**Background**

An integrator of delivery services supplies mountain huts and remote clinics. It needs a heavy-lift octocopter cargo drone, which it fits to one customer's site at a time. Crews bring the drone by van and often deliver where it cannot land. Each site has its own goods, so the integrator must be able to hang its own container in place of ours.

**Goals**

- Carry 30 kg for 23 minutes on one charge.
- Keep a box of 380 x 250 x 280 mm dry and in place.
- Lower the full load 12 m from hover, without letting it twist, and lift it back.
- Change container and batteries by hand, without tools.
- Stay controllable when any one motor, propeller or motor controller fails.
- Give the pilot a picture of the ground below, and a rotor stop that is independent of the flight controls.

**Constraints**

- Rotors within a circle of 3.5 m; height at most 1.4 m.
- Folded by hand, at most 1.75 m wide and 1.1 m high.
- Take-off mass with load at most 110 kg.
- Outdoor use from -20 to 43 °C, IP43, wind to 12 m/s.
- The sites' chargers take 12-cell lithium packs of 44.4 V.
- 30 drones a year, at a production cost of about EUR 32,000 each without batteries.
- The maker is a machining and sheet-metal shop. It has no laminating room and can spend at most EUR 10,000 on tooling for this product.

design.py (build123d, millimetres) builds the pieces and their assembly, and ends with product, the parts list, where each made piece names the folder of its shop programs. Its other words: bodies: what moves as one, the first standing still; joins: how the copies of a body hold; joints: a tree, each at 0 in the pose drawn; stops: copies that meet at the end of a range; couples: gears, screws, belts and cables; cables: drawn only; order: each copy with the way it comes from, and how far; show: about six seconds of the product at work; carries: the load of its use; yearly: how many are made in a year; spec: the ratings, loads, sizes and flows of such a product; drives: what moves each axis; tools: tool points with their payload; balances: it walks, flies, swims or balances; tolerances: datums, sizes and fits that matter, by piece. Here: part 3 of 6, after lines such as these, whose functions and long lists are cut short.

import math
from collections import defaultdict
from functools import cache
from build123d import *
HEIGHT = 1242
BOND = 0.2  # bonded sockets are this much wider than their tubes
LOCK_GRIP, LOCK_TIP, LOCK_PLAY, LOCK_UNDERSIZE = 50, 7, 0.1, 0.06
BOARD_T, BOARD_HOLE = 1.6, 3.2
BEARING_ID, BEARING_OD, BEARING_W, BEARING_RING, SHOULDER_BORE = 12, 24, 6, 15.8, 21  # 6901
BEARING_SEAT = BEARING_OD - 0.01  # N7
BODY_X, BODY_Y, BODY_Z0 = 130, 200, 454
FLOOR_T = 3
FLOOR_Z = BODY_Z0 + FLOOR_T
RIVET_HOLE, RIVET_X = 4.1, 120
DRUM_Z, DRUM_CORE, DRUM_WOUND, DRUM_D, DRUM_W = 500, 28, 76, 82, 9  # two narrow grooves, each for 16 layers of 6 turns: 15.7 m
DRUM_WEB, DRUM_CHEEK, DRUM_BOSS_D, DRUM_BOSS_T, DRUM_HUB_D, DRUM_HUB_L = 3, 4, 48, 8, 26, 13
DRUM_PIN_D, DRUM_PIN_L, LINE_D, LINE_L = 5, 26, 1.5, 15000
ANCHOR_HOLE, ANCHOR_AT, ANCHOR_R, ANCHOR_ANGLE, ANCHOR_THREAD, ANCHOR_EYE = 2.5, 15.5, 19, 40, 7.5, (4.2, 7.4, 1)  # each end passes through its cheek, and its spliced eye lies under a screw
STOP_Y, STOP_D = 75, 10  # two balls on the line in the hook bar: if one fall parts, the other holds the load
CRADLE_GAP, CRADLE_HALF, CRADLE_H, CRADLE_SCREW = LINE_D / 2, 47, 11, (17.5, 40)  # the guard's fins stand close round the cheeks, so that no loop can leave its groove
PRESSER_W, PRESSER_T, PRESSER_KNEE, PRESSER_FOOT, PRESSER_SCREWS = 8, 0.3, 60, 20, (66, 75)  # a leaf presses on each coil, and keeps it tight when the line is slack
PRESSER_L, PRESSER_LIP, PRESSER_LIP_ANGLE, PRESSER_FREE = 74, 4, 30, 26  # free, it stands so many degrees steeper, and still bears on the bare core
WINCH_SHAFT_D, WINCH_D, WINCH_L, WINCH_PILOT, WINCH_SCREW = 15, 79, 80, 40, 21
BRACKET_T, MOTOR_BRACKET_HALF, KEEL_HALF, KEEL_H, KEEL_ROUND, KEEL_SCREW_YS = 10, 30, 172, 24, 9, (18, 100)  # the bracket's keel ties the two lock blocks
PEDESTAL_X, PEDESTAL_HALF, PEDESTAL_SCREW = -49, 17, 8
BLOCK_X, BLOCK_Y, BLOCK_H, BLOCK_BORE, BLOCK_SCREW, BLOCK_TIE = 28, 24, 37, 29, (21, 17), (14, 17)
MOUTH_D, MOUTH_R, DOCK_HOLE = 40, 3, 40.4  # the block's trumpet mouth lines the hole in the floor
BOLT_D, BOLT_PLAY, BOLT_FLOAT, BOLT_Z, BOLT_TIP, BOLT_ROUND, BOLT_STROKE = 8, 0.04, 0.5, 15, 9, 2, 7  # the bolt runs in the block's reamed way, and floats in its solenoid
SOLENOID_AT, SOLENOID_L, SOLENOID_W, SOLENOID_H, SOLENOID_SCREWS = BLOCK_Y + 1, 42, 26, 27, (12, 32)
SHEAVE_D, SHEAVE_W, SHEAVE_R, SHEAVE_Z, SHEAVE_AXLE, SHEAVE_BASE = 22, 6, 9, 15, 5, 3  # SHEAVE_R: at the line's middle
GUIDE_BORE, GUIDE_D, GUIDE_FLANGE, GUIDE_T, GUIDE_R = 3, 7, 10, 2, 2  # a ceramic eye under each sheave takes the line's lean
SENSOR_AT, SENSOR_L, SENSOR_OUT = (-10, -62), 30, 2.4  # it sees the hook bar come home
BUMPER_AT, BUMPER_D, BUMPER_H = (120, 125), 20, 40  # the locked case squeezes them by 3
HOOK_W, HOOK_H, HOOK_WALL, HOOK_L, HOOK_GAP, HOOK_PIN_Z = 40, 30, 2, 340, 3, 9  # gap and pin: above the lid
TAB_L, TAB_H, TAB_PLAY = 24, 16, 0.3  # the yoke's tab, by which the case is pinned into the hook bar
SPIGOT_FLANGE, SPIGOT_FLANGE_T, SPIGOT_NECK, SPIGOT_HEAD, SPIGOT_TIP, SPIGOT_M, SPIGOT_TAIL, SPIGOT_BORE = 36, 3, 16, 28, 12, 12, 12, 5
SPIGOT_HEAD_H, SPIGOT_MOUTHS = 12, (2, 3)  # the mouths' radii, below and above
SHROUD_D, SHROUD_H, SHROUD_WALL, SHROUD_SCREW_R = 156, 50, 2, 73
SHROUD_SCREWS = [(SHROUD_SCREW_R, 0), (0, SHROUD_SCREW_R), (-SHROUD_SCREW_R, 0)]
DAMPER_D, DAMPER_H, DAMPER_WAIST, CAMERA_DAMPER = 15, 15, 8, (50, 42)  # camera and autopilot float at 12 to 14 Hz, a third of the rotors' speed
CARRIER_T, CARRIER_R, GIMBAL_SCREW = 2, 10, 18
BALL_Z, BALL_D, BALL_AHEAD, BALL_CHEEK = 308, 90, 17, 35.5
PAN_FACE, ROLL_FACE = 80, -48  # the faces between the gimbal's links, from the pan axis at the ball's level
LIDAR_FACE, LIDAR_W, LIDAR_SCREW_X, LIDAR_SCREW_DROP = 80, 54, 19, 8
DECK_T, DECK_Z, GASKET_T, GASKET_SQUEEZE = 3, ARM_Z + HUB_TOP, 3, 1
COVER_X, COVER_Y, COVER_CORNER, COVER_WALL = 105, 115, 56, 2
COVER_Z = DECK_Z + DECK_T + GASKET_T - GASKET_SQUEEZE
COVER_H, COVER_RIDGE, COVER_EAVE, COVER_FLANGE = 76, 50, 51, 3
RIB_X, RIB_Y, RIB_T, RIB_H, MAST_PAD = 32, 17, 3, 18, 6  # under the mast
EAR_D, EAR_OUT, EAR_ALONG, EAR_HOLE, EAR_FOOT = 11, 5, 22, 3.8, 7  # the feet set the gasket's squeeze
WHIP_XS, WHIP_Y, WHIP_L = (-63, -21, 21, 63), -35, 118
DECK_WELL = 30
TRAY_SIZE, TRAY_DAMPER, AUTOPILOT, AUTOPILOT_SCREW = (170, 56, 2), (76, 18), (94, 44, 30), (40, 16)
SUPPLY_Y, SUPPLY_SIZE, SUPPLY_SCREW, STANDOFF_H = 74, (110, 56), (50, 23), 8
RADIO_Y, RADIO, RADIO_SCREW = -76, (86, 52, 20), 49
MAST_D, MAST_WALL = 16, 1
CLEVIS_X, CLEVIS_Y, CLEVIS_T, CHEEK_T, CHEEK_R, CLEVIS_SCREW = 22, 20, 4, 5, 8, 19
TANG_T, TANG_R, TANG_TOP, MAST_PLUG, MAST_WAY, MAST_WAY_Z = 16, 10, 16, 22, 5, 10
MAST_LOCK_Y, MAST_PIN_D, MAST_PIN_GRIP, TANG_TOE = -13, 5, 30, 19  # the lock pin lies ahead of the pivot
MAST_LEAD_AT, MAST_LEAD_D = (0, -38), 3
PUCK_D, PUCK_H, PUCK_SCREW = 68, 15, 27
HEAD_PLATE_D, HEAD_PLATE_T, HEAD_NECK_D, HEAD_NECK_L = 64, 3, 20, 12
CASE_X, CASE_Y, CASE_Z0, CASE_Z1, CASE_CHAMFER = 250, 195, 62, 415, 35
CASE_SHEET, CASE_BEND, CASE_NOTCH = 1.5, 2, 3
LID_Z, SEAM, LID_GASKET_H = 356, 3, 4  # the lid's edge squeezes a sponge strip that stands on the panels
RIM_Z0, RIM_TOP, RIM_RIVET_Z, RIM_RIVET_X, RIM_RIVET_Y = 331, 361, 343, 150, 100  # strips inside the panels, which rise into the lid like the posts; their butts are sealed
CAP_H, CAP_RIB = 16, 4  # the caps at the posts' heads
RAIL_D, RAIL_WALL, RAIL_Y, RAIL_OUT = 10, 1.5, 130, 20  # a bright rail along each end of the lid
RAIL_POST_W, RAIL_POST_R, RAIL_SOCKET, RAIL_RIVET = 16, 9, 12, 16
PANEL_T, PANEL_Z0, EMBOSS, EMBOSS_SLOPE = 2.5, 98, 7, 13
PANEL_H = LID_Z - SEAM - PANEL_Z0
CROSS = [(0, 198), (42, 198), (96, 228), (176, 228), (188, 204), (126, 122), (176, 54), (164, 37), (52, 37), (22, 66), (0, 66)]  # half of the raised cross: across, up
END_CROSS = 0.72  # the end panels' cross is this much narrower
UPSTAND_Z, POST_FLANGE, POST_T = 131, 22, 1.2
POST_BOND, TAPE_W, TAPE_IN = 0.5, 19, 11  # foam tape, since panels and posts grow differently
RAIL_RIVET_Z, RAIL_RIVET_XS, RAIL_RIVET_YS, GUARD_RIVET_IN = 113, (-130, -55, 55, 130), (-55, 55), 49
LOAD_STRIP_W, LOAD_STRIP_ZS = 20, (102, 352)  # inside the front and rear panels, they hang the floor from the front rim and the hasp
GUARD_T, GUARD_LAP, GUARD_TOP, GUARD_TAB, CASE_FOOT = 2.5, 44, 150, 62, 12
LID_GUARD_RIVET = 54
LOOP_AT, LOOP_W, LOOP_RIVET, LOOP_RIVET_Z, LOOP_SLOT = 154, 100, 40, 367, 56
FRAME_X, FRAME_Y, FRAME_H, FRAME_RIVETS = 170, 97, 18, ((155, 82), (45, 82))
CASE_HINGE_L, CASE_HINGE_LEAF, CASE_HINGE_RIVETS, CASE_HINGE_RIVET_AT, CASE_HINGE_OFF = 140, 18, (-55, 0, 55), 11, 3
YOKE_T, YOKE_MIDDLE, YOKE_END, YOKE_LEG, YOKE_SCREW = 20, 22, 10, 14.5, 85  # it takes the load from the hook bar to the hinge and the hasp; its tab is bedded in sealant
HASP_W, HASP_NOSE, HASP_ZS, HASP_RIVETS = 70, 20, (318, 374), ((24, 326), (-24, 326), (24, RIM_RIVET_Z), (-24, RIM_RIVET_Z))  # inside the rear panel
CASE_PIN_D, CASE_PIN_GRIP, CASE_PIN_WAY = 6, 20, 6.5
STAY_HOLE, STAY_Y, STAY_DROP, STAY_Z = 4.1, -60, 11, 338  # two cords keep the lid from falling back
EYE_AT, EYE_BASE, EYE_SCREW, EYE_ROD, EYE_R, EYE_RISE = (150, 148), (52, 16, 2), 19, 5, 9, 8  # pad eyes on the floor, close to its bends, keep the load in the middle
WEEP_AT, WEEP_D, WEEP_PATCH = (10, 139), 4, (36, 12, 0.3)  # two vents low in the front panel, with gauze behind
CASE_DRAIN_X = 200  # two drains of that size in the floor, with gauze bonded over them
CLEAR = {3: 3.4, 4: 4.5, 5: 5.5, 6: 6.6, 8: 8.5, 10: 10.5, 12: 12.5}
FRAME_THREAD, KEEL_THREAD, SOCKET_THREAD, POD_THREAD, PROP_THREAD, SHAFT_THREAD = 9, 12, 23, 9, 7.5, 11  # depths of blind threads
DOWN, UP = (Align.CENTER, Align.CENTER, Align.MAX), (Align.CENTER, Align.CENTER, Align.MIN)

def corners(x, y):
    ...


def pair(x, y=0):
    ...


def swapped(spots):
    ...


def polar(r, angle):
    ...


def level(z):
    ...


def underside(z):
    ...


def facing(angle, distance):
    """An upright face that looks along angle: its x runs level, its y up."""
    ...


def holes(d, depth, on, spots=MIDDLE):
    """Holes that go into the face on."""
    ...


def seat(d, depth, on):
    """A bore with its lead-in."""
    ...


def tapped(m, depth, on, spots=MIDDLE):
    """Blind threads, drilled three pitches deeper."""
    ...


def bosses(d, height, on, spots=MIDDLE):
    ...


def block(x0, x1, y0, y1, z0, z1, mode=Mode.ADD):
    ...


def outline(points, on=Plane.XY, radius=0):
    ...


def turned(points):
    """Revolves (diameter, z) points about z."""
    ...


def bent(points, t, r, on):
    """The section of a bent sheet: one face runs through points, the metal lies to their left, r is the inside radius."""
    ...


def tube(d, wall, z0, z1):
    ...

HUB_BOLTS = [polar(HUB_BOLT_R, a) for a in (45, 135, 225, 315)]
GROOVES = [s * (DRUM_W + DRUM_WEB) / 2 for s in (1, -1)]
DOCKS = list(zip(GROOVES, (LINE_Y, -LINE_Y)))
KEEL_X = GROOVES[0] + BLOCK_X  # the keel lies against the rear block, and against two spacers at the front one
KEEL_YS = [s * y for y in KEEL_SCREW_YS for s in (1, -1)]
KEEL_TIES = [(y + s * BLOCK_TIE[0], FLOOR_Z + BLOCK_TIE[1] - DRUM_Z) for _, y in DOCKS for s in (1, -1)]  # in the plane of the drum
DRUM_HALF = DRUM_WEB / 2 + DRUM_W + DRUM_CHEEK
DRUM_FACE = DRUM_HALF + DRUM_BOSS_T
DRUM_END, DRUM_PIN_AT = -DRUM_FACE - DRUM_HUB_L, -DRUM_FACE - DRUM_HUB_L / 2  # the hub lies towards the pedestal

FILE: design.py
DRUM_OUTSIDE = [(DRUM_BOSS_D, DRUM_FACE), (DRUM_BOSS_D, DRUM_HALF), (DRUM_D, DRUM_HALF), (DRUM_D, -DRUM_HALF), (DRUM_BOSS_D, -DRUM_HALF), (DRUM_BOSS_D, -DRUM_FACE), (DRUM_HUB_D, -DRUM_FACE), (DRUM_HUB_D, DRUM_END)]
DRUM_FACES, ANCHOR_SCREW = (level(DRUM_FACE), underside(-DRUM_FACE)), polar(ANCHOR_R, ANCHOR_ANGLE)


@cache
def make_winch_drum():
    with BuildPart() as part:
        turned([*DRUM_OUTSIDE, (WINCH_SHAFT_D + 1, DRUM_END), (WINCH_SHAFT_D, DRUM_END + 0.5), (WINCH_SHAFT_D, DRUM_FACE - 0.5), (WINCH_SHAFT_D + 1, DRUM_FACE)])
        for z in GROOVES:
            revolve(outline([(DRUM_CORE / 2, z - DRUM_W / 2), (DRUM_D, z - DRUM_W / 2), (DRUM_D, z + DRUM_W / 2), (DRUM_CORE / 2, z + DRUM_W / 2)], Plane.XZ), Axis.Z, mode=Mode.SUBTRACT)
        holes(DRUM_PIN_D, DRUM_HUB_D, facing(0, DRUM_HUB_D / 2), [(0, DRUM_PIN_AT)])
        for face in DRUM_FACES:
            holes(ANCHOR_HOLE, DRUM_CHEEK + DRUM_BOSS_T, face, [(ANCHOR_AT, 0)])
            tapped(4, ANCHOR_THREAD, face, [ANCHOR_SCREW])
    return part.part


@cache
def make_winch_line():
    """One groove's coil, with its tail and the eye that its screw squeezes."""
    (bore, eye, t), face = ANCHOR_EYE, level(DRUM_FACE - GROOVES[0])
    tail, screw_at = Vector(ANCHOR_AT, 0), Vector(ANCHOR_SCREW)
    with BuildPart() as part:
        tube(DRUM_WOUND, (DRUM_WOUND - DRUM_CORE) / 2, -DRUM_W / 2, DRUM_W / 2)
        bosses(LINE_D, DRUM_CHEEK + DRUM_BOSS_T, level(DRUM_W / 2), [tail])
        with BuildSketch(face):
            SlotCenterPoint((tail + screw_at) / 2, tail, LINE_D + 0.5)
            with Locations(screw_at):
                Circle(eye / 2)
                Circle(bore / 2, mode=Mode.SUBTRACT)
        extrude(amount=t)
    return part.part


@cache
def make_line_stop():
    with BuildPart() as part:
        Sphere(STOP_D / 2)
        holes(LINE_D + 0.5, STOP_D, level(STOP_D / 2))
    return part.part


@cache
def make_drum_guard():
    """Stands on z = 0, under the drum: a fin in the plane of each cheek, and a bar at each end, where no line passes."""
    axis, r = DRUM_Z - FLOOR_Z, DRUM_D / 2 + CRADLE_GAP
    with BuildPart() as part:
        block(-DRUM_HALF, DRUM_HALF, -CRADLE_HALF, CRADLE_HALF, 0, axis + CRADLE_H)
        bosses(8, 10, Plane.XY, corners(*CRADLE_SCREW))
        holes(2 * r, 2 * DRUM_HALF, facing(0, DRUM_HALF), [(0, axis)])
        block(-DRUM_HALF, DRUM_HALF, -r, r, axis, axis + CRADLE_H, Mode.SUBTRACT)
        for x in GROOVES:
            block(x - DRUM_W / 2, x + DRUM_W / 2, -CRADLE_HALF, CRADLE_HALF, 0, axis, Mode.SUBTRACT)
        holes(2.3, 10, level(10), corners(*CRADLE_SCREW))
    return part.part


@cache
def make_line_presser():
    """Its foot lies on z = 0, and the drum's axis above the origin; it is drawn as the full coil bends it."""
    axis, knee = DRUM_Z - FLOOR_Z, Vector(-PRESSER_KNEE, 0)
    rise = math.degrees(math.atan2(axis, PRESSER_KNEE) - math.asin((DRUM_WOUND / 2 + PRESSER_T) / math.hypot(axis, PRESSER_KNEE)))
    tip = knee + polar(PRESSER_L, rise)
    with BuildPart() as part:
        extrude(bent([knee - (PRESSER_FOOT, 0), knee, tip, tip + polar(PRESSER_LIP, rise - PRESSER_LIP_ANGLE)], PRESSER_T, 4 * PRESSER_T, Plane.YZ), PRESSER_W / 2, both=True)
        holes(CLEAR[3], PRESSER_T, level(PRESSER_T), [(0, -y) for y in PRESSER_SCREWS])
    return part.part


@cache
def make_drum_pin():
    with BuildPart() as part:
        Cylinder(DRUM_PIN_D / 2, DRUM_PIN_L, align=DOWN)
        chamfer(part.edges().filter_by(GeomType.CIRCLE), 0.5)
        holes(DRUM_PIN_D - 2, DRUM_PIN_L, Plane.XY)
        block(-0.3, 0.3, -DRUM_PIN_D, 0, -DRUM_PIN_L, 0, Mode.SUBTRACT)
    return part.part


WINCH_FACE, PEDESTAL_FACE, WINCH_FOOT = KEEL_X + BRACKET_T, PEDESTAL_X + BRACKET_T, FLOOR_Z - DRUM_Z


@cache
def make_winch_motor():
    """Along z, from the drum's middle."""
    z, end = WINCH_FACE, WINCH_FACE + WINCH_L
    with BuildPart() as part:
        turned([(WINCH_SHAFT_D + 0.1, z - 3), (WINCH_PILOT - 0.05, z - 3), (WINCH_PILOT - 0.05, z), (WINCH_D, z), (WINCH_D, z + 28), (WINCH_D - 4, z + 28), (WINCH_D - 4, z + 31), (WINCH_D, z + 31),
                (WINCH_D, end - 22), (WINCH_D - 12, end - 20), (WINCH_D - 12, end), (0, end), (0, z + 20), (WINCH_SHAFT_D + 0.1, z + 20)])
        holes(4, 9, underside(z), corners(WINCH_SCREW, WINCH_SCREW))
    return part.part


@cache
def make_winch_motor_shaft():
    with BuildPart() as part:
        end = PEDESTAL_FACE - BEARING_W
        turned([(0, end), (BEARING_ID - 1, end), (BEARING_ID, end + 0.5), (BEARING_ID, PEDESTAL_FACE), (WINCH_SHAFT_D - 0.6, PEDESTAL_FACE), (WINCH_SHAFT_D, PEDESTAL_FACE + 0.5), (WINCH_SHAFT_D, WINCH_FACE + 20), (0, WINCH_FACE + 20)])
        holes(DRUM_PIN_D, WINCH_SHAFT_D, facing(0, WINCH_SHAFT_D / 2), [(0, DRUM_PIN_AT)])
    return part.part


@cache
def make_winch_bracket():
    """Stands on the floor, in the plane of the drum."""
    side = [(KEEL_HALF, WINCH_FOOT), (KEEL_HALF, WINCH_FOOT + KEEL_H), (MOTOR_BRACKET_HALF, WINCH_FOOT + KEEL_H), (MOTOR_BRACKET_HALF, MOTOR_BRACKET_HALF)]
    with BuildPart() as part:
        with BuildSketch() as plate:
            add(outline([*side, *((-x, y) for x, y in side[::-1])]))
            fillet(plate.vertices().filter_by_position(Axis.X, -MOTOR_BRACKET_HALF, MOTOR_BRACKET_HALF), KEEL_ROUND)
        extrude(amount=BRACKET_T)
        seat(WINCH_PILOT, BRACKET_T, level(BRACKET_T))
        holes(CLEAR[4], BRACKET_T, level(BRACKET_T), corners(WINCH_SCREW, WINCH_SCREW))
        holes(CLEAR[5], BRACKET_T, level(BRACKET_T), KEEL_TIES)
        tapped(5, FRAME_THREAD, facing(-90, -WINCH_FOOT), [(y, BRACKET_T / 2) for y in KEEL_YS])
    return part.part


@cache
def make_bearing_pedestal():
    half = PEDESTAL_HALF
    with BuildPart() as part:
        with BuildSketch() as side:
            add(outline([(-half, WINCH_FOOT), (half, WINCH_FOOT), (half, half), (-half, half)]))
            fillet(side.vertices().group_by(Axis.Y)[-1], half - 2)
        extrude(amount=BRACKET_T)
        tapped(5, FRAME_THREAD, facing(-90, -WINCH_FOOT), pair(PEDESTAL_SCREW, BRACKET_T / 2))
        seat(BEARING_SEAT, BEARING_W, level(BRACKET_T))
        holes(SHOULDER_BORE, BRACKET_T, level(BRACKET_T))
    return part.part


@cache
def make_lock_block():
    """Stands on z = 0. The bolt's way runs through both walls, so that it serves at either end."""
    with BuildPart() as part:
        with BuildSketch():
            RectangleRounded(2 * BLOCK_X, 2 * BLOCK_Y, 4)
        extrude(amount=BLOCK_H)
        bosses(MOUTH_D, FLOOR_T, underside(0))
        holes(BLOCK_BORE, BLOCK_H + FLOOR_T, level(BLOCK_H))
        fillet(part.faces().sort_by(Axis.Z)[0].inner_wires()[0].edges(), MOUTH_R)
        holes(BOLT_D, 2 * BLOCK_Y, facing(90, BLOCK_Y), [(0, BOLT_Z)])
        tapped(5, FRAME_THREAD, underside(0), corners(*BLOCK_SCREW))
        tapped(5, KEEL_THREAD, facing(0, BLOCK_X), pair(*BLOCK_TIE))
        tapped(4, FRAME_THREAD, level(BLOCK_H), pair(BLOCK_SCREW[0]))
    return part.part


@cache
def make_lock_solenoid():
    """Stands on z = 0, along x from the line."""
    with BuildPart() as part:
        block(SOLENOID_AT, SOLENOID_AT + SOLENOID_L, -SOLENOID_W / 2, SOLENOID_W / 2, 0, SOLENOID_H)
        fillet(part.edges().filter_by(Axis.X), 2)
        holes(BOLT_D + BOLT_FLOAT, SOLENOID_L - 4, facing(180, -SOLENOID_AT), [(0, BOLT_Z)])
        holes(3, 6, underside(0), [(SOLENOID_AT + x, 0) for x in SOLENOID_SCREWS])
    return part.part


@cache
def make_lock_bolt():
    """The solenoid's plunger, along z from the line, which may lean on its rounded nose."""
    d, end = BOLT_D - BOLT_PLAY, SOLENOID_AT + SOLENOID_L - 4 - BOLT_STROKE
    with BuildPart() as part:
        bosses(d, end - BOLT_TIP, level(BOLT_TIP))
        fillet(part.edges().sort_by(Axis.Z)[0], BOLT_ROUND)
    return part.part

@cache
def make_lead_block():
    """Stands on z = 0, with the line on the z axis and the sheave towards +x; its cheeks keep the line in the groove."""
    inner = SHEAVE_W / 2 + 0.2
    with BuildPart() as part:
        with BuildSketch():
            RectangleRounded(16, 2 * BLOCK_X - 4, 4)
            with Locations((SHEAVE_R, 0)):
                Rectangle(SHEAVE_D + 4, 2 * inner + 4)
        extrude(amount=SHEAVE_BASE)
        for y in (inner + 2, -inner):
            with BuildSketch(Plane.XZ.offset(-y)):
                with Locations((SHEAVE_R, SHEAVE_Z)):
                    Circle(SHEAVE_D / 2 + 2)
                    Rectangle(SHEAVE_D + 4, SHEAVE_Z, align=(Align.CENTER, Align.MAX))
            extrude(amount=2)
        bosses(SHEAVE_AXLE, 2 * inner, facing(-90, -inner), [(SHEAVE_R, SHEAVE_Z)])
        holes(GUIDE_D + 0.1, SHEAVE_BASE, level(SHEAVE_BASE))
        holes(CLEAR[4], SHEAVE_BASE, level(SHEAVE_BASE), [(0, BLOCK_SCREW[0]), (0, -BLOCK_SCREW[0])])
    return part.part


@cache
def make_line_guide():
    """Its flange lies under z = 0."""
    with BuildPart() as part:
        turned([(GUIDE_BORE, -GUIDE_T), (GUIDE_FLANGE, -GUIDE_T), (GUIDE_FLANGE, 0), (GUIDE_D, 0), (GUIDE_D, SHEAVE_BASE), (GUIDE_BORE, SHEAVE_BASE)])
        for end, radius in ((0, GUIDE_R), (-1, GUIDE_R / 2)):
            fillet(part.faces().sort_by(Axis.Z)[end].inner_wires()[0].edges(), radius)
    return part.part


@cache
def make_lead_sheave():
    half, root = SHEAVE_W / 2, 2 * SHEAVE_R - LINE_D
    with BuildPart() as part:
        turned([(SHEAVE_AXLE + 0.1, -half), (SHEAVE_D, -half), (SHEAVE_D, 0.5 - half), (root, -LINE_D / 2), (root, LINE_D / 2), (SHEAVE_D, half - 0.5), (SHEAVE_D, half), (SHEAVE_AXLE + 0.1, half)])
    return part.part


@cache
def make_dock_sensor():
    with BuildPart() as part:
        Cylinder(4, SENSOR_L, align=UP)
    return part.part


@cache
def make_cargo_bumper():
    with BuildPart() as part:
        Cylinder(BUMPER_D / 2, BUMPER_H, align=DOWN)
        fillet(part.edges().sort_by(Axis.Z)[0], 3)
        bosses(4, 10, Plane.XY)
    return part.part


HOOK_Z = CASE_Z1 + HOOK_GAP + HOOK_H
HOOK_PIN_DROP = HOOK_GAP + HOOK_H - HOOK_PIN_Z
SPIGOT_UNDER = FLOOR_Z + BOLT_Z + BOLT_D / 2 - HOOK_Z  # the head's underside lies on the bolt; the winch can lift it 3 off, until the flange meets the block
SPIGOT_TOP = SPIGOT_UNDER + SPIGOT_HEAD_H


def tab_slot(on):
    with BuildSketch(on) as slot:
        RectangleRounded(YOKE_T + 2 * TAB_PLAY, TAB_L + 7, 3)
    return slot.sketch


@cache
def make_hook_bar():
    """Its top lies on z = 0. The line runs down one spigot, along the bar and up the other, so that both come home."""
    with BuildPart() as part:
        with BuildSketch(Plane.XZ):
            with Locations((0, -HOOK_H / 2)):
                Rectangle(HOOK_W, HOOK_H)
                Rectangle(HOOK_W - 2 * HOOK_WALL, HOOK_H - 2 * HOOK_WALL, mode=Mode.SUBTRACT)
        extrude(amount=HOOK_L / 2, both=True)
        holes(CLEAR[SPIGOT_M], HOOK_WALL, Plane.XY, DOCKS)
        holes(CASE_PIN_D + LOCK_PLAY, HOOK_W, facing(0, HOOK_W / 2), [(0, -HOOK_PIN_DROP)])
        extrude(tab_slot(level(-HOOK_H)), HOOK_WALL, mode=Mode.SUBTRACT)
    return part.part


@cache
def make_cargo_spigot():
    with BuildPart() as part:
        turned([(0, -SPIGOT_TAIL), (SPIGOT_M - 2.4, -SPIGOT_TAIL), (SPIGOT_M, 1.2 - SPIGOT_TAIL), (SPIGOT_M, -3), (SPIGOT_M - 2.6, -3), (SPIGOT_M - 2.6, 0), (SPIGOT_NECK, 0),
                (SPIGOT_NECK, SPIGOT_UNDER), (SPIGOT_HEAD, SPIGOT_UNDER), (SPIGOT_HEAD, SPIGOT_UNDER + 3), (SPIGOT_TIP, SPIGOT_TOP), (0, SPIGOT_TOP)])
        with BuildSketch():
            RegularPolygon(SPIGOT_FLANGE / 2, 6, major_radius=False)
        extrude(amount=SPIGOT_FLANGE_T)
        holes(SPIGOT_BORE, SPIGOT_TOP + SPIGOT_TAIL, level(SPIGOT_TOP))
        for end, radius in zip((0, -1), SPIGOT_MOUTHS):
            fillet(part.faces().sort_by(Axis.Z)[end].inner_wires()[0].edges(), radius)
    return part.part


# ================================================================ camera and lidar
@cache
def make_camera_shroud():
    """Hangs from z = 0; the lidar's pad faces -y."""
    r = SHROUD_D / 2
    with BuildPart() as part:
        Cylinder(r, SHROUD_H, align=DOWN)
        block(-LIDAR_W / 2 - 1, LIDAR_W / 2 + 1, -LIDAR_FACE, 0, -SHROUD_H, 0)
        holes(SHROUD_D - 2 * SHROUD_WALL, SHROUD_H, Plane.XY)
        bosses(8, 12, underside(0), [(x, -y) for x, y in SHROUD_SCREWS])
        holes(2.3, 12, Plane.XY, SHROUD_SCREWS)
        bosses(8, 8, facing(90, 2 - LIDAR_FACE), pair(LIDAR_SCREW_X, -LIDAR_SCREW_DROP))
        holes(2.3, 10, facing(-90, LIDAR_FACE), pair(LIDAR_SCREW_X, -LIDAR_SCREW_DROP))
        holes(6, 8, facing(-90, LIDAR_FACE), [(0, -28)])
        holes(16, 8, facing(90, r), [(-16, -14)])
    return part.part


@cache
def make_camera_carrier():
    with BuildPart() as part:
        with BuildSketch():
            RectangleRounded(2 * (CAMERA_DAMPER[0] + CARRIER_R) - 4, 2 * (CAMERA_DAMPER[1] + CARRIER_R) - 4, CARRIER_R)
            Circle(10, mode=Mode.SUBTRACT)
        extrude(amount=CARRIER_T)
        holes(CLEAR[4], CARRIER_T, level(CARRIER_T), corners(*CAMERA_DAMPER))
        holes(CLEAR[3], CARRIER_T, level(CARRIER_T), corners(GIMBAL_SCREW, GIMBAL_SCREW))
    return part.part


GIMBAL_TOP = BODY_Z0 - DAMPER_H - CARRIER_T - BALL_Z


@cache
def make_gimbal_base():
    """The pan motor; z = 0 is the ball's level."""
    with BuildPart() as part:
        turned([(0, GIMBAL_TOP), (62, GIMBAL_TOP), (62, GIMBAL_TOP - 20), (46, GIMBAL_TOP - 26), (46, PAN_FACE), (12.1, PAN_FACE), (12.1, PAN_FACE + 12), (0, PAN_FACE + 12)])
        holes(3, 7, level(GIMBAL_TOP), corners(GIMBAL_SCREW, GIMBAL_SCREW))
    return part.part


@cache
def make_gimbal_yoke():
    """The camera looks along +x."""
    with BuildPart() as part:
        turned([(0, PAN_FACE + 12), (12, PAN_FACE + 12), (12, PAN_FACE - 0.3), (44, PAN_FACE - 0.3), (44, PAN_FACE - 13), (38, PAN_FACE - 16), (0, PAN_FACE - 16)])
        extrude(outline([(0, 77), (-42, 77), (-78, 36), (-78, 0), (-62, 0), (-62, 32), (-35, 65), (0, 65)], Plane.XZ, 4), 13, both=True)
        bosses(46, 33, facing(180, -ROLL_FACE))
        chamfer(part.faces().sort_by(Axis.X)[0].edges(), 2)
        holes(12.1, 12, facing(0, ROLL_FACE))
    return part.part


@cache
def make_gimbal_cradle():
    with BuildPart() as part:
        side = BALL_CHEEK + 10
        extrude(outline([(BALL_AHEAD, side), (-14, side), (ROLL_FACE + 4, 18), (ROLL_FACE + 4, -18), (-14, -side), (BALL_AHEAD, -side), (BALL_AHEAD, -BALL_CHEEK - 0.5), (-13, -BALL_CHEEK - 0.5), (-33, -14), (-33, 14), (-13, BALL_CHEEK + 0.5), (BALL_AHEAD, BALL_CHEEK + 0.5)]), 12, both=True)
        bosses(42, 9, facing(0, ROLL_FACE + 0.3))
        bosses(12, 12.3, facing(180, -ROLL_FACE - 0.3))
        for s in (1, -1):
            cheek = Plane((BALL_AHEAD, s * (BALL_CHEEK + 0.5), 0), z_dir=(0, s, 0))
            with BuildSketch(cheek):
                Circle(26)
            with BuildSketch(cheek.offset(10.5)):
                Circle(19)
            loft()
            bosses(10, 8, cheek.offset(-8))
    return part.part


@cache
def make_gimbal_camera():
    with BuildPart() as part:
        Sphere(BALL_D / 2)
        Box(2 * BALL_D, 2 * BALL_CHEEK, 2 * BALL_D, mode=Mode.INTERSECT)
        block(BALL_D / 2 - 7, BALL_D, -BALL_D, BALL_D, -BALL_D, BALL_D, Mode.SUBTRACT)
        bosses(44, 4, facing(0, BALL_D / 2 - 7))  # lens ring
        holes(36, 3, facing(0, BALL_D / 2 - 3))
        holes(20, 6, facing(0, BALL_D / 2 - 3))
        for angle in (90, -90):
            holes(10.1, 7.5, facing(angle, BALL_CHEEK))
    return part.part


@cache
def make_lidar():
    """Its back lies on z = 0, its screws on y = 0; it looks along +z."""
    with BuildPart() as part:
        extrude(outline([(-LIDAR_W / 2, -34), (LIDAR_W / 2, -34), (LIDAR_W / 2, 7), (-LIDAR_W / 2, 7)], radius=5), 2)
        with BuildSketch():
            with Locations((0, -20)):
                RectangleRounded(LIDAR_W - 2, 26, 9)
        extrude(amount=28)
        holes(19, 3, level(28), pair(13, -20))
        block(-7, 7, -7, 7, 2, 12)
        holes(CLEAR[3], 2, level(2), pair(LIDAR_SCREW_X))
    return part.part


@cache
def make_lidar_lamp():
    with BuildPart() as part:
        Cylinder(3, 3, align=UP)
        fillet(part.edges().sort_by(Axis.Z)[-1], 2.5)
    return part.part


@cache
def make_lidar_window():
    with BuildPart() as part:
        Cylinder(9.5, 2, align=UP)
    return part.part


# ================================================================ avionics bay and mast
EARS = [(i * (COVER_X - COVER_CORNER / 2 + (EAR_OUT + s * EAR_ALONG) / math.sqrt(2)), j * (COVER_Y - COVER_CORNER / 2 + (EAR_OUT - s * EAR_ALONG) / math.sqrt(2))) for i in (1, -1) for j in (1, -1) for s in (1, -1)]
SUPPLY_POSTS = [(x, SUPPLY_Y + y) for x, y in corners(*SUPPLY_SCREW)]
RADIO_SCREWS = pair(RADIO_SCREW, RADIO_Y)
CLEVIS_AT = MAST_LOCK_Y / 2
CLEVIS_SCREWS = pair(CLEVIS_SCREW, CLEVIS_AT)


def cover_plan(grow, ears=False):
    x, y, c = COVER_X + grow, COVER_Y + grow, COVER_CORNER + grow * (2 - math.sqrt(2))
    with BuildSketch() as plan:
        add(outline([(x, y - c), (x - c, y), (c - x, y), (-x, y - c), (-x, c - y), (c - x, -y), (x - c, -y), (x, c - y)], radius=6 + grow))
        if ears:
            with Locations(*EARS):
                Circle(EAR_D / 2)
    return plan.sketch


def cover_form(inset):
    drop = inset * math.hypot(1, (COVER_H - COVER_EAVE) / (COVER_X - COVER_RIDGE))
    ridge = COVER_RIDGE - (drop - inset) * (COVER_X - COVER_RIDGE) / (COVER_H - COVER_EAVE)
    with BuildPart() as form:
        extrude(cover_plan(-inset), COVER_H)
        gable = [(COVER_X, 0), (COVER_X, COVER_EAVE - drop), (ridge, COVER_H - inset), (-ridge, COVER_H - inset), (-COVER_X, COVER_EAVE - drop), (-COVER_X, 0)]
        extrude(outline(gable, Plane.XZ), 2 * COVER_Y, both=True, mode=Mode.INTERSECT)
    return form.part


def cover_room():
    """The cover's inside, less the ribs and the pad that carry the mast."""
    with BuildPart() as room:
        add(cover_form(COVER_WALL))
        for x, y in ((RIB_X, CLEVIS_AT + RIB_Y), (-RIB_X, CLEVIS_AT - RIB_Y)):
            block(x - RIB_T / 2, x + RIB_T / 2, -COVER_Y, COVER_Y, COVER_H - RIB_H, COVER_H, Mode.SUBTRACT)
            block(-COVER_X, COVER_X, y - RIB_T / 2, y + RIB_T / 2, COVER_H - RIB_H, COVER_H, Mode.SUBTRACT)
        block(-RIB_X, RIB_X, CLEVIS_AT - RIB_Y, CLEVIS_AT + RIB_Y, COVER_H - MAST_PAD, COVER_H, Mode.SUBTRACT)
    return room.part


@cache
def make_avionics_cover():
    top, outer, foot = level(COVER_H), pair(WHIP_XS[-1], WHIP_Y), GASKET_T - GASKET_SQUEEZE
    with BuildPart() as part:
        add(cover_form(0))
        extrude(cover_plan(2, ears=True), COVER_FLANGE)
        add(cover_room(), mode=Mode.SUBTRACT)
        bosses(EAR_FOOT, foot, level(-foot), EARS)
        bosses(19, 13, level(COVER_H - 13), outer)  # level seats for the outer whips
        holes(15.5, 13 - COVER_WALL, level(COVER_H - COVER_WALL), outer)
        holes(6.5, COVER_WALL, top, [(x, WHIP_Y) for x in WHIP_XS])
        holes(CLEAR[4], MAST_PAD, top, CLEVIS_SCREWS)
        holes(MAST_WAY, COVER_WALL, top, [MAST_LEAD_AT])
        holes(EAR_HOLE, COVER_FLANGE + foot, level(COVER_FLANGE), EARS)
    return part.part


@cache
def make_cover_gasket():
    """Closed-cell foam with an adhesive back."""
    with BuildPart() as part:
        extrude(cover_plan(1), GASKET_T)
        extrude(cover_plan(-COVER_WALL - 1), GASKET_T, mode=Mode.SUBTRACT)
    return part.part


@cache
def make_deck():
    top = level(DECK_T)
    with BuildPart() as part:
        extrude(cover_plan(2, ears=True), DECK_T)
        holes(DECK_WELL, DECK_T, top)
        holes(CLEAR[6], DECK_T, top, HUB_BOLTS)
        holes(CLEAR[4], DECK_T, top, corners(*TRAY_DAMPER))
        holes(3, DECK_T, top, EARS + SUPPLY_POSTS + RADIO_SCREWS)
    return part.part


@cache
def make_autopilot_tray():
    w, d, t = TRAY_SIZE
    with BuildPart() as part:
        with BuildSketch():
            RectangleRounded(w, d, 8)
        extrude(amount=t)
        holes(CLEAR[4], t, level(t), corners(*TRAY_DAMPER))
        holes(CLEAR[3], t, level(t), corners(*AUTOPILOT_SCREW))
    return part.part


@cache
def make_flight_controller():
    w, d, h = AUTOPILOT
    with BuildPart() as part:
        with BuildSketch():
            RectangleRounded(w, d, 4)
        extrude(amount=h / 2)
        block(-19, 19, -19, 19, h / 2, h)  # the inertial units' housing
        for x in (-38, -28, 28, 38):
            block(x - 2.5, x + 2.5, -10, 10, h / 2, h / 2 + 4)  # keyed sockets
        holes(3, 7, underside(0), corners(*AUTOPILOT_SCREW))
    return part.part


@cache
def make_radio():
    w, d, h = RADIO
    with BuildPart() as part:
        block(-w / 2, w / 2, -d / 2, d / 2, 0, h)
        for k in range(-3, 4):
            block(k * 11 - 3.5, k * 11 + 3.5, -d / 2, d / 2, h - 4, h, Mode.SUBTRACT)
        with BuildSketch():
            SlotOverall(2 * RADIO_SCREW + 9, 12)
        extrude(amount=3)
        holes(CLEAR[3], 3, level(3), pair(RADIO_SCREW))
    return part.part


@cache
def make_supply_board():
    with BuildPart() as part:
        with BuildSketch():
            RectangleRounded(*SUPPLY_SIZE, 3)
        extrude(amount=BOARD_T)
        holes(BOARD_HOLE, BOARD_T, level(BOARD_T), corners(*SUPPLY_SCREW))
    return part.part


@cache
def make_board_standoff():
    with BuildPart() as part:
        with BuildSketch():
            RegularPolygon(2.75, 6, major_radius=False)
        extrude(amount=STANDOFF_H)
        bosses(3, DECK_T, underside(0))
        holes(3, 6, level(STANDOFF_H))
    return part.part


@cache
def make_module(w, d, h):
    """A potted unit with a self-adhesive back."""
    with BuildPart() as part:
        with BuildSketch():
            RectangleRounded(w, d, 2)
        extrude(amount=h)
    return part.part


@cache
def make_whip_antenna():
    """On its SMA bulkhead."""
    with BuildPart() as part:
        turned([(0, -10), (6, -10), (6, 0), (12, 0), (12, 5), (10, 6), (10, 82), (6, 90), (5, WHIP_L - 1), (3, WHIP_L), (0, WHIP_L)])
    return part.part


MAST_PIVOT = CLEVIS_T + TANG_R
CHEEK_IN = TANG_T / 2 + 1  # a nylon washer lies on each side of the tang
MAST_Z = COVER_Z + COVER_H + MAST_PIVOT
MAST_TOP = HEIGHT - PUCK_H - HEAD_PLATE_T - MAST_Z


@cache
def make_mast_clevis():
    outer = CHEEK_IN + CHEEK_T
    with BuildPart() as part:
        with BuildSketch():
            with Locations((0, CLEVIS_AT)):
                RectangleRounded(2 * CLEVIS_X + 4, 2 * CLEVIS_Y, 4)
        extrude(amount=CLEVIS_T)
        for x in (CHEEK_IN, -outer):
            with BuildSketch(Plane.YZ.offset(x)):
                with Locations((CLEVIS_AT, MAST_PIVOT)):
                    SlotCenterToCenter(-MAST_LOCK_Y, 2 * CHEEK_R)
                with Locations((CLEVIS_AT, MAST_PIVOT / 2)):
                    Rectangle(2 * CHEEK_R - MAST_LOCK_Y, MAST_PIVOT)
            extrude(amount=CHEEK_T)
        holes(5.2, CHEEK_T, facing(0, outer), [(0, MAST_PIVOT)])
        holes(5, CHEEK_T, facing(180, outer), [(0, MAST_PIVOT)])
        holes(MAST_PIN_D + LOCK_PLAY, 2 * outer, facing(0, outer), [(MAST_LOCK_Y, MAST_PIVOT)])
        holes(4, CLEVIS_T, level(CLEVIS_T), CLEVIS_SCREWS)
    return part.part


@cache
def make_mast_foot():
    """Its toe stops it upright, its back stops it folded."""
    with BuildPart() as part:
        with BuildSketch(Plane.YZ):
            add(outline([(-TANG_TOE, -TANG_R), (0, -TANG_R), (0, 0), (TANG_R, 0), (TANG_R, TANG_TOP), (-TANG_TOE, TANG_TOP)]))
            Circle(TANG_R)
        extrude(amount=TANG_T / 2, both=True)
        holes(5.2, TANG_T, facing(0, TANG_T / 2), [(0, 0), (MAST_LOCK_Y, 0)])
        bosses(MAST_D - 2 * MAST_WALL - BOND, MAST_PLUG, level(TANG_TOP))
        holes(MAST_WAY, TANG_TOP + MAST_PLUG - MAST_WAY_Z + 3, level(TANG_TOP + MAST_PLUG))
        holes(MAST_WAY, TANG_TOE, facing(-90, TANG_TOE), [(0, MAST_WAY_Z)])
    return part.part


@cache
def make_lead_bush():
    with BuildPart() as part:
        turned([(MAST_LEAD_D, 2), (MAST_WAY + 2, 2), (MAST_WAY + 3, 0), (MAST_WAY - 0.1, 0), (MAST_WAY - 0.1, -5), (MAST_LEAD_D, -5)])
    return part.part


@cache
def make_mast():
    with BuildPart() as part:
        tube(MAST_D, MAST_WALL, TANG_TOP, MAST_TOP)
    return part.part


@cache
def make_mast_thumb_screw():
    with BuildPart() as part:
        turned([(0, -28), (4, -28), (5, -27.4), (5, 0), (10, 0), (10, 4), (15, 4), (16, 4.5), (16, 8), (15, 8.5), (0, 8.5)])
    return part.part


HEAD_OUTSIDE = [(HEAD_NECK_D - 1, -HEAD_NECK_L), (HEAD_NECK_D, 0.5 - HEAD_NECK_L), (HEAD_NECK_D, -2), (HEAD_NECK_D + 4, 0), (HEAD_PLATE_D, 0), (HEAD_PLATE_D, HEAD_PLATE_T)]
HEAD_INSIDE = [(MAST_D + BOND + 0.8, -HEAD_NECK_L), (MAST_D + BOND, 0.4 - HEAD_NECK_L), (MAST_D + BOND, 0), (12, 0)]


@cache
def make_antenna_plate():
    with BuildPart() as part:
        turned([*HEAD_OUTSIDE, (12, HEAD_PLATE_T), *HEAD_INSIDE[::-1]])
        holes(CLEAR[3], HEAD_PLATE_T, level(HEAD_PLATE_T), pair(PUCK_SCREW))
    return part.part


@cache
def make_satellite_antenna():
    with BuildPart() as part:
        Cylinder(PUCK_D / 2, PUCK_H, align=UP)
        fillet(part.edges().sort_by(Axis.Z)[-1], 6)
        holes(3, 7, underside(0), pair(PUCK_SCREW))
    return part.part


# ================================================================ cargo case
def pan(x, y, c, skirt, way):
    """Lid or floor: the flat lies on z = 0, and four flaps bend twice by 45 degrees, up (way 1) or down."""
    with BuildPart() as part:
        for half, across, on in ((x, y, Plane.XZ), (y, x, Plane.YZ)):
            section = [(-half, way * skirt), (-half, way * c), (c - half, 0), (half - c, 0), (half, way * c), (half, way * skirt)]
            extrude(bent(section[::way], CASE_SHEET, CASE_BEND, on), across - c - CASE_NOTCH, both=True)
    return part.part


FRAME_HOLES = [p for x, y in FRAME_RIVETS for p in corners(x, y)]
YOKE_SCREWS = [(0, YOKE_SCREW), (0, -YOKE_SCREW)]
LID_GUARD_HOLES = corners(CASE_X - LID_GUARD_RIVET, CASE_Y - LID_GUARD_RIVET)
LOOP_RIVET_XS = [s * LOOP_AT + x for s in (1, -1) for x in (LOOP_RIVET, -LOOP_RIVET)]
SEAM_Z = LID_Z - SEAM / 2
YOKE_PIN_Z = SEAM_Z + CASE_HINGE_RIVET_AT - CASE_Z1  # of the hinge's middle screw and of the case's pin, from the lid's top
FRONT_RIVET_XS = (*RAIL_RIVET_XS, CASE_X - GUARD_RIVET_IN, GUARD_RIVET_IN - CASE_X)
END_RIVET_YS = (*RAIL_RIVET_YS, CASE_Y - GUARD_RIVET_IN, GUARD_RIVET_IN - CASE_Y)
TUB_X, TUB_Y, TUB_CHAMFER = CASE_X - PANEL_T, CASE_Y - PANEL_T, CASE_CHAMFER - 1.5
POST_X, POST_Y, POST_CHAMFER = TUB_X - POST_BOND, TUB_Y - POST_BOND, TUB_CHAMFER - 2 * POST_BOND
RIM_X, RIM_Y = (half - POST_CHAMFER - POST_FLANGE - 0.5 for half in (POST_X, POST_Y))  # the rims run from post to post
RIM_RIVETS, END_RIM_RIVETS = pair(RIM_RIVET_X, RIM_RIVET_Z), pair(RIM_RIVET_Y, RIM_RIVET_Z)
TUB_HINGE_RIVETS = [(x, SEAM_Z - CASE_HINGE_RIVET_AT) for x in CASE_HINGE_RIVETS]
STRIP_TOPS, STRIP_FEET = TUB_HINGE_RIVETS[::2], [(x, RAIL_RIVET_Z) for x in RAIL_RIVET_XS[1:3]]  # the front strips share the hinge's outer rivets
EYE_SCREWS = [(u + x, v) for u, v in corners(*EYE_AT) for x in (EYE_SCREW, -EYE_SCREW)]
SHOULDERS = [Plane((s * (CASE_X - CASE_CHAMFER / 2), 0, -CASE_CHAMFER / 2), x_dir=(0, s, 0), z_dir=(s, 0, 1)) for s in (1, -1)]  # the slopes at the lid's ends


@cache
def make_case_lid():
    with BuildPart() as part:
        add(pan(CASE_X, CASE_Y, CASE_CHAMFER, CASE_Z1 - LID_Z, -1))
        extrude(tab_slot(Plane.XY), -CASE_SHEET, mode=Mode.SUBTRACT)
        holes(CLEAR[4], CASE_SHEET, Plane.XY, YOKE_SCREWS)
        holes(RIVET_HOLE, CASE_SHEET, Plane.XY, FRAME_HOLES + LID_GUARD_HOLES)
        for angle in (90, -90):
            holes(RIVET_HOLE, CASE_SHEET, facing(angle, CASE_Y), [(x, LOOP_RIVET_Z - CASE_Z1) for x in LOOP_RIVET_XS])
        holes(RIVET_HOLE, CASE_SHEET, facing(-90, CASE_Y), [(x, YOKE_PIN_Z) for x in CASE_HINGE_RIVETS])
        holes(CASE_PIN_WAY, CASE_SHEET, facing(90, CASE_Y), [(0, YOKE_PIN_Z)])
        for slope in SHOULDERS:
            holes(RIVET_HOLE, CASE_SHEET, slope, corners(RAIL_Y, RAIL_RIVET))
    return part.part


@cache
def make_case_floor():
    with BuildPart() as part:
        add(pan(TUB_X, TUB_Y, TUB_CHAMFER, UPSTAND_Z - CASE_Z0, 1))
        holes(CLEAR[5], CASE_SHEET, level(CASE_SHEET), EYE_SCREWS)
        holes(WEEP_D, CASE_SHEET, level(CASE_SHEET), pair(CASE_DRAIN_X))
        for angle in (90, -90):
            holes(RIVET_HOLE, CASE_SHEET, facing(angle, TUB_Y), [(x, RAIL_RIVET_Z - CASE_Z0) for x in FRONT_RIVET_XS])
            holes(RIVET_HOLE, CASE_SHEET, facing(angle + 90, TUB_X), [(y, RAIL_RIVET_Z - CASE_Z0) for y in END_RIVET_YS])
    return part.part


@cache
def make_cargo_frame():
    with BuildPart() as part:
        extrude(bent([(FRAME_X, -FRAME_H), (FRAME_X, 0), (-FRAME_X, 0), (-FRAME_X, -FRAME_H)], CASE_SHEET, CASE_BEND, Plane.XZ), FRAME_Y, both=True)
        extrude(tab_slot(Plane.XY), -CASE_SHEET, mode=Mode.SUBTRACT)
        holes(CLEAR[4], CASE_SHEET, Plane.XY, YOKE_SCREWS)
        holes(RIVET_HOLE, CASE_SHEET, Plane.XY, FRAME_HOLES)
        holes(STAY_HOLE, 2 * FRAME_X, facing(0, FRAME_X), [(STAY_Y, -STAY_DROP)])
    return part.part


HASP_PLAY = (CASE_PIN_WAY - CASE_PIN_D + LOCK_UNDERSIZE) / 2  # the tub hangs on the pin by the top of the hasp's hole
YOKE_TOP, YOKE_FRONT, YOKE_REAR = -2 * CASE_SHEET, CASE_Y - CASE_SHEET, TUB_Y - CASE_SHEET - 1  # the hasp lies behind its rear leg


def yoke_section():
    """Each half runs down the outside to the foot of its leg, and back along the inside."""
    knee, foot = CASE_Y - CASE_CHAMFER - CASE_SHEET, LID_Z - CASE_Z1
    rear, front = ([(knee, YOKE_TOP), (end, YOKE_TOP + knee - end), (end, foot), (end - YOKE_LEG, foot), (end - YOKE_LEG, YOKE_TOP + knee - end + YOKE_LEG - 1.8 * YOKE_END),
                    (knee - 0.8 * YOKE_END, YOKE_TOP - YOKE_END), (YOKE_T, YOKE_TOP - YOKE_MIDDLE)] for end in (YOKE_REAR, YOKE_FRONT))
    tab = [(-TAB_L / 2, YOKE_TOP), (-TAB_L / 2, TAB_H), (TAB_L / 2, TAB_H), (TAB_L / 2, YOKE_TOP)]
    return outline([*rear, *((-y, z) for y, z in front[::-1]), *tab], Plane.YZ, 2)


@cache
def make_cargo_yoke():
    """Spans the lid from front to rear; the lid's top lies on z = 0."""
    with BuildPart() as part:
        extrude(yoke_section(), YOKE_T / 2, both=True)
        holes(CASE_PIN_D + LOCK_PLAY, YOKE_T, facing(0, YOKE_T / 2), [(0, HOOK_PIN_Z)])
        tapped(4, FRAME_THREAD, level(YOKE_TOP), YOKE_SCREWS)
        tapped(4, FRAME_THREAD, facing(-90, YOKE_FRONT), [(0, YOKE_PIN_Z)])
        holes(CASE_PIN_D + LOCK_PLAY, YOKE_LEG, facing(90, YOKE_REAR), [(0, YOKE_PIN_Z)])
    return part.part


@cache
def make_hasp():
    """Its rivet holes are wide, so that it can be set to the pin's height."""
    foot, top = HASP_ZS
    side = [(HASP_W / 2, foot), (HASP_W / 2, RIM_Z0), (RIM_X, RIM_Z0), (RIM_X, RIM_TOP), (HASP_NOSE, RIM_TOP), (HASP_NOSE / 2, top)]
    with BuildPart() as part:
        extrude(outline([*side, *((-x, z) for x, z in side[::-1])], radius=2), CASE_SHEET)
        holes(CLEAR[4], CASE_SHEET, level(CASE_SHEET), [*HASP_RIVETS, *RIM_RIVETS, *STRIP_TOPS])
        holes(CASE_PIN_WAY, CASE_SHEET, level(CASE_SHEET), [(0, CASE_Z1 + YOKE_PIN_Z - HASP_PLAY)])
    return part.part


def rim_strip(half, rivets):
    with BuildPart() as part:
        extrude(outline([(-half, RIM_Z0), (half, RIM_Z0), (half, RIM_TOP), (-half, RIM_TOP)], radius=2), CASE_SHEET)
        holes(RIVET_HOLE, CASE_SHEET, level(CASE_SHEET), rivets)
    return part.part


@cache
def make_front_rim():
    """It also backs the hinge's rivets; the yoke's leg fills its notch."""
    with BuildPart() as part:
        add(rim_strip(RIM_X, RIM_RIVETS + TUB_HINGE_RIVETS))
        block(-YOKE_T / 2 - 1, YOKE_T / 2 + 1, LID_Z - 1, RIM_TOP, 0, CASE_SHEET, Mode.SUBTRACT)
    return part.part


@cache
def make_end_rim():
    with BuildPart() as part:
        add(rim_strip(RIM_Y, END_RIM_RIVETS))
        holes(STAY_HOLE, CASE_SHEET, level(CASE_SHEET), [(0, STAY_Z)])
    return part.part


@cache
def make_load_strip():
    """It carries the cargo's weight past a plastic panel."""
    half, (foot, top) = LOAD_STRIP_W / 2, LOAD_STRIP_ZS
    with BuildPart() as part:
        extrude(outline([(-half, foot), (half, foot), (half, top), (-half, top)], radius=2), CASE_SHEET)
        holes(RIVET_HOLE, CASE_SHEET, level(CASE_SHEET), [(0, STRIP_FEET[0][1]), (0, STRIP_TOPS[0][1])])
    return part.part


@cache
def make_lashing_eye():
    """A pad eye, whose base lies on z = 0."""
    length, width, t = EYE_BASE
    with BuildPart() as part:
        with BuildSketch():
            SlotOverall(length, width)
        extrude(amount=t)
        bosses(EYE_ROD, EYE_RISE, level(t), pair(EYE_R))
        with BuildSketch(level(t + EYE_RISE)), Locations((EYE_R, 0)):
            Circle(EYE_ROD / 2)
        revolve(axis=Axis((0, 0, t + EYE_RISE), (0, -1, 0)), revolution_arc=180)
        holes(CLEAR[5], t, level(t), pair(EYE_SCREW))
    return part.part


@cache
def make_lid_gasket():
    """Stuck round the rims and posts; drawn as it stands with the lid open."""
    x, y, c = CASE_X, CASE_Y, CASE_CHAMFER
    plan = [(x, y - c), (x - c, y), (c - x, y), (-x, y - c), (-x, c - y), (c - x, -y), (x - c, -y), (x, c - y)]
    with BuildPart() as part:
        extrude(outline(plan), LID_GASKET_H)
        extrude(outline(inset(plan, PANEL_T)), LID_GASKET_H, mode=Mode.SUBTRACT)
    return part.part


@cache
def make_vent_patch():
    w, h, t = WEEP_PATCH
    with BuildPart() as part:
        with BuildSketch():
            SlotOverall(w, h)
        extrude(amount=t)
    return part.part


@cache
def make_case_post():
    x, y, c = POST_X, POST_Y, POST_CHAMFER
    with BuildPart() as part:
        extrude(bent([(x, y - c - POST_FLANGE), (x, y - c), (x - c, y), (x - c - POST_FLANGE, y)], POST_T, CASE_BEND, level(UPSTAND_Z + 1)), RIM_TOP - UPSTAND_Z - 1, dir=(0, 0, 1))
    return part.part


@cache
def make_foam_tape():
    with BuildPart() as part:
        block(-TAPE_W / 2, TAPE_W / 2, UPSTAND_Z + 2 - PANEL_Z0, PANEL_H - 1, -POST_BOND, 0)
    return part.part


def inset(points, d):
    """A polygon that runs anticlockwise, with each side moved in by d."""
    ways = [(Vector(b) - Vector(a)).normalized() for a, b in zip(points, points[1:] + points[:1])]
    lefts = [Vector(-w.Y, w.X) for w in ways]
    return [Vector(p) + (a + b) * (d / (1 + a.dot(b))) for p, a, b in zip(points, lefts[-1:] + lefts, lefts)]


def raised_cross(narrow, grow):
    """The cross on a panel's inner face, z = 0, or that shape grown by a wall."""
    right = [(x * narrow, y) for x, y in CROSS[-2:0:-1]]
    points = right + [(-x, y) for x, y in right[::-1]]
    shift = grow * math.tan(math.atan2(EMBOSS, EMBOSS_SLOPE) / 2)
    with BuildPart() as part:
        loft([outline(inset(points, -shift), level(grow)), outline(inset(points, EMBOSS_SLOPE - shift), level(EMBOSS + grow))], ruled=True)
    return part.part


def panel_size(name):
    """Half its width."""
    half, narrow = (CASE_Y, END_CROSS) if name == "end" else (CASE_X, 1)
    return half - CASE_CHAMFER - 1.5, narrow


def panel_holes(name):
    """Across, up from the lower edge, diameter."""
    rail = [(x, RAIL_RIVET_Z - PANEL_Z0, RIVET_HOLE) for x in (END_RIVET_YS if name == "end" else FRONT_RIVET_XS)]
    rivets = {"front": RIM_RIVETS + TUB_HINGE_RIVETS, "rear": [*RIM_RIVETS, *HASP_RIVETS, *STRIP_TOPS], "end": END_RIM_RIVETS}[name]
    others = {"front": [(*p, WEEP_D) for p in pair(*WEEP_AT)], "rear": [], "end": [(0, STAY_Z, STAY_HOLE)]}[name]
    return rail + [(x, z - PANEL_Z0, RIVET_HOLE) for x, z in rivets] + [(x, z - PANEL_Z0, d) for x, z, d in others]


def case_panel(name):
    half, narrow = panel_size(name)
    with BuildPart() as part:
        block(-half, half, 0, PANEL_H, 0, PANEL_T)
        add(raised_cross(narrow, PANEL_T))
        add(raised_cross(narrow, 0), mode=Mode.SUBTRACT)
        for x, y, d in panel_holes(name):
            holes(d, PANEL_T, level(PANEL_T), [(x, y)])
    return part.part


@cache
def make_case_front_panel():
    return case_panel("front")


@cache
def make_case_rear_panel():
    return case_panel("rear")


@cache
def make_case_end_panel():
    return case_panel("end")


def case_corner(grow, edge, reach, height):
    """The case's corner, grown by a wall: the sharp corner is the origin, and the case lies towards -x, -y, -z."""
    c = CASE_CHAMFER
    with BuildPart() as part:
        block(-reach, grow, -reach, grow, -height, grow)
        for normal, depth in (((1, 1, 0), c), ((1, 0, 1), edge), ((0, 1, 1), edge), ((1, 1, 1), c + edge)):
            n = Vector(normal)
            split(bisect_by=Plane(n.normalized() * (grow - depth / n.length), z_dir=n), keep=Keep.BOTTOM)
    return part.part


def corner_rib(z, out):
    """A rib across a guard's corner face."""
    with Locations(facing(45, GUARD_T - CASE_CHAMFER / math.sqrt(2))), Locations((0, z)):
        Box(CASE_CHAMFER * math.sqrt(2) - 2, 5, 2 * out)


@cache
def make_rim_corner():
    """It hangs from z = 0 on a post's head, between the panels' ends, and carries the gasket round the corner."""
    c, post = CASE_CHAMFER, POST_X - CASE_X
    end, out = -c - 1.3, GUARD_T / math.sqrt(2)
    side = [(post, post - POST_CHAMFER), (post, end), (0, end), (out, out - c)]
    with BuildPart() as part:
        extrude(outline([*side, *swapped(side[::-1])]), CAP_H, dir=(0, 0, -1))
        corner_rib(-CAP_RIB, 2)
    return part.part


@cache
def make_lid_rail():
    with BuildPart() as part:
        half = RAIL_Y - RAIL_POST_W / 2 + RAIL_SOCKET
        tube(RAIL_D, RAIL_WALL, -half, half)
    return part.part


@cache
def make_rail_post():
    """Stands on z = 0; the rail goes in from -x."""
    with BuildPart() as part:
        with BuildSketch():
            RectangleRounded(RAIL_POST_W, 2 * RAIL_RIVET + 13, 3)
        extrude(amount=GUARD_T)
        block(-RAIL_POST_W / 2, RAIL_POST_W / 2, -RAIL_POST_R, RAIL_POST_R, 0, RAIL_OUT)
        bosses(2 * RAIL_POST_R, RAIL_POST_W, facing(0, -RAIL_POST_W / 2), [(0, RAIL_OUT)])
        holes(RAIL_D + BOND, RAIL_SOCKET, facing(180, RAIL_POST_W / 2), [(0, RAIL_OUT)])
        holes(RIVET_HOLE, GUARD_T, level(GUARD_T), swapped(pair(RAIL_RIVET)))
    return part.part

@cache
def make_lid_corner_guard():
    c, skirt = CASE_CHAMFER, CASE_Z1 - LID_Z
    facet = Plane(Vector(1, 1, 1) * (GUARD_T / math.sqrt(3) - 2 * c / 3), x_dir=(-1, -1, 2), z_dir=(1, 1, 1))
    with BuildPart() as part:
        add(case_corner(GUARD_T, c, GUARD_LAP, skirt))
        block(-GUARD_TAB - 4, -c - 1, -GUARD_TAB - 4, -c - 1, 0, GUARD_T)
        with BuildSketch(facet) as boss:  # the raised triangle
            RegularPolygon(40, 3)
            fillet(boss.vertices(), 7)
        extrude(amount=6, both=True)
        with BuildSketch(facet.offset(6)):
            RegularPolygon(26, 3)
        extrude(amount=-5, mode=Mode.SUBTRACT)
        corner_rib(CAP_RIB + 1 - skirt, 2)
        add(case_corner(0, c, 2 * GUARD_TAB, skirt), mode=Mode.SUBTRACT)
        end = -c - CASE_NOTCH + 0.3  # a lip carries the lid's edge on round the corner, for the gasket
        extrude(bent([(0, end), (0, -c), (-c, 0), (end, 0)], CASE_SHEET, 0.5, level(-skirt)), LID_GASKET_H, dir=(0, 0, 1))
        holes(RIVET_HOLE, GUARD_T, level(GUARD_T), [(-LID_GUARD_RIVET, -LID_GUARD_RIVET)])
    return part.part
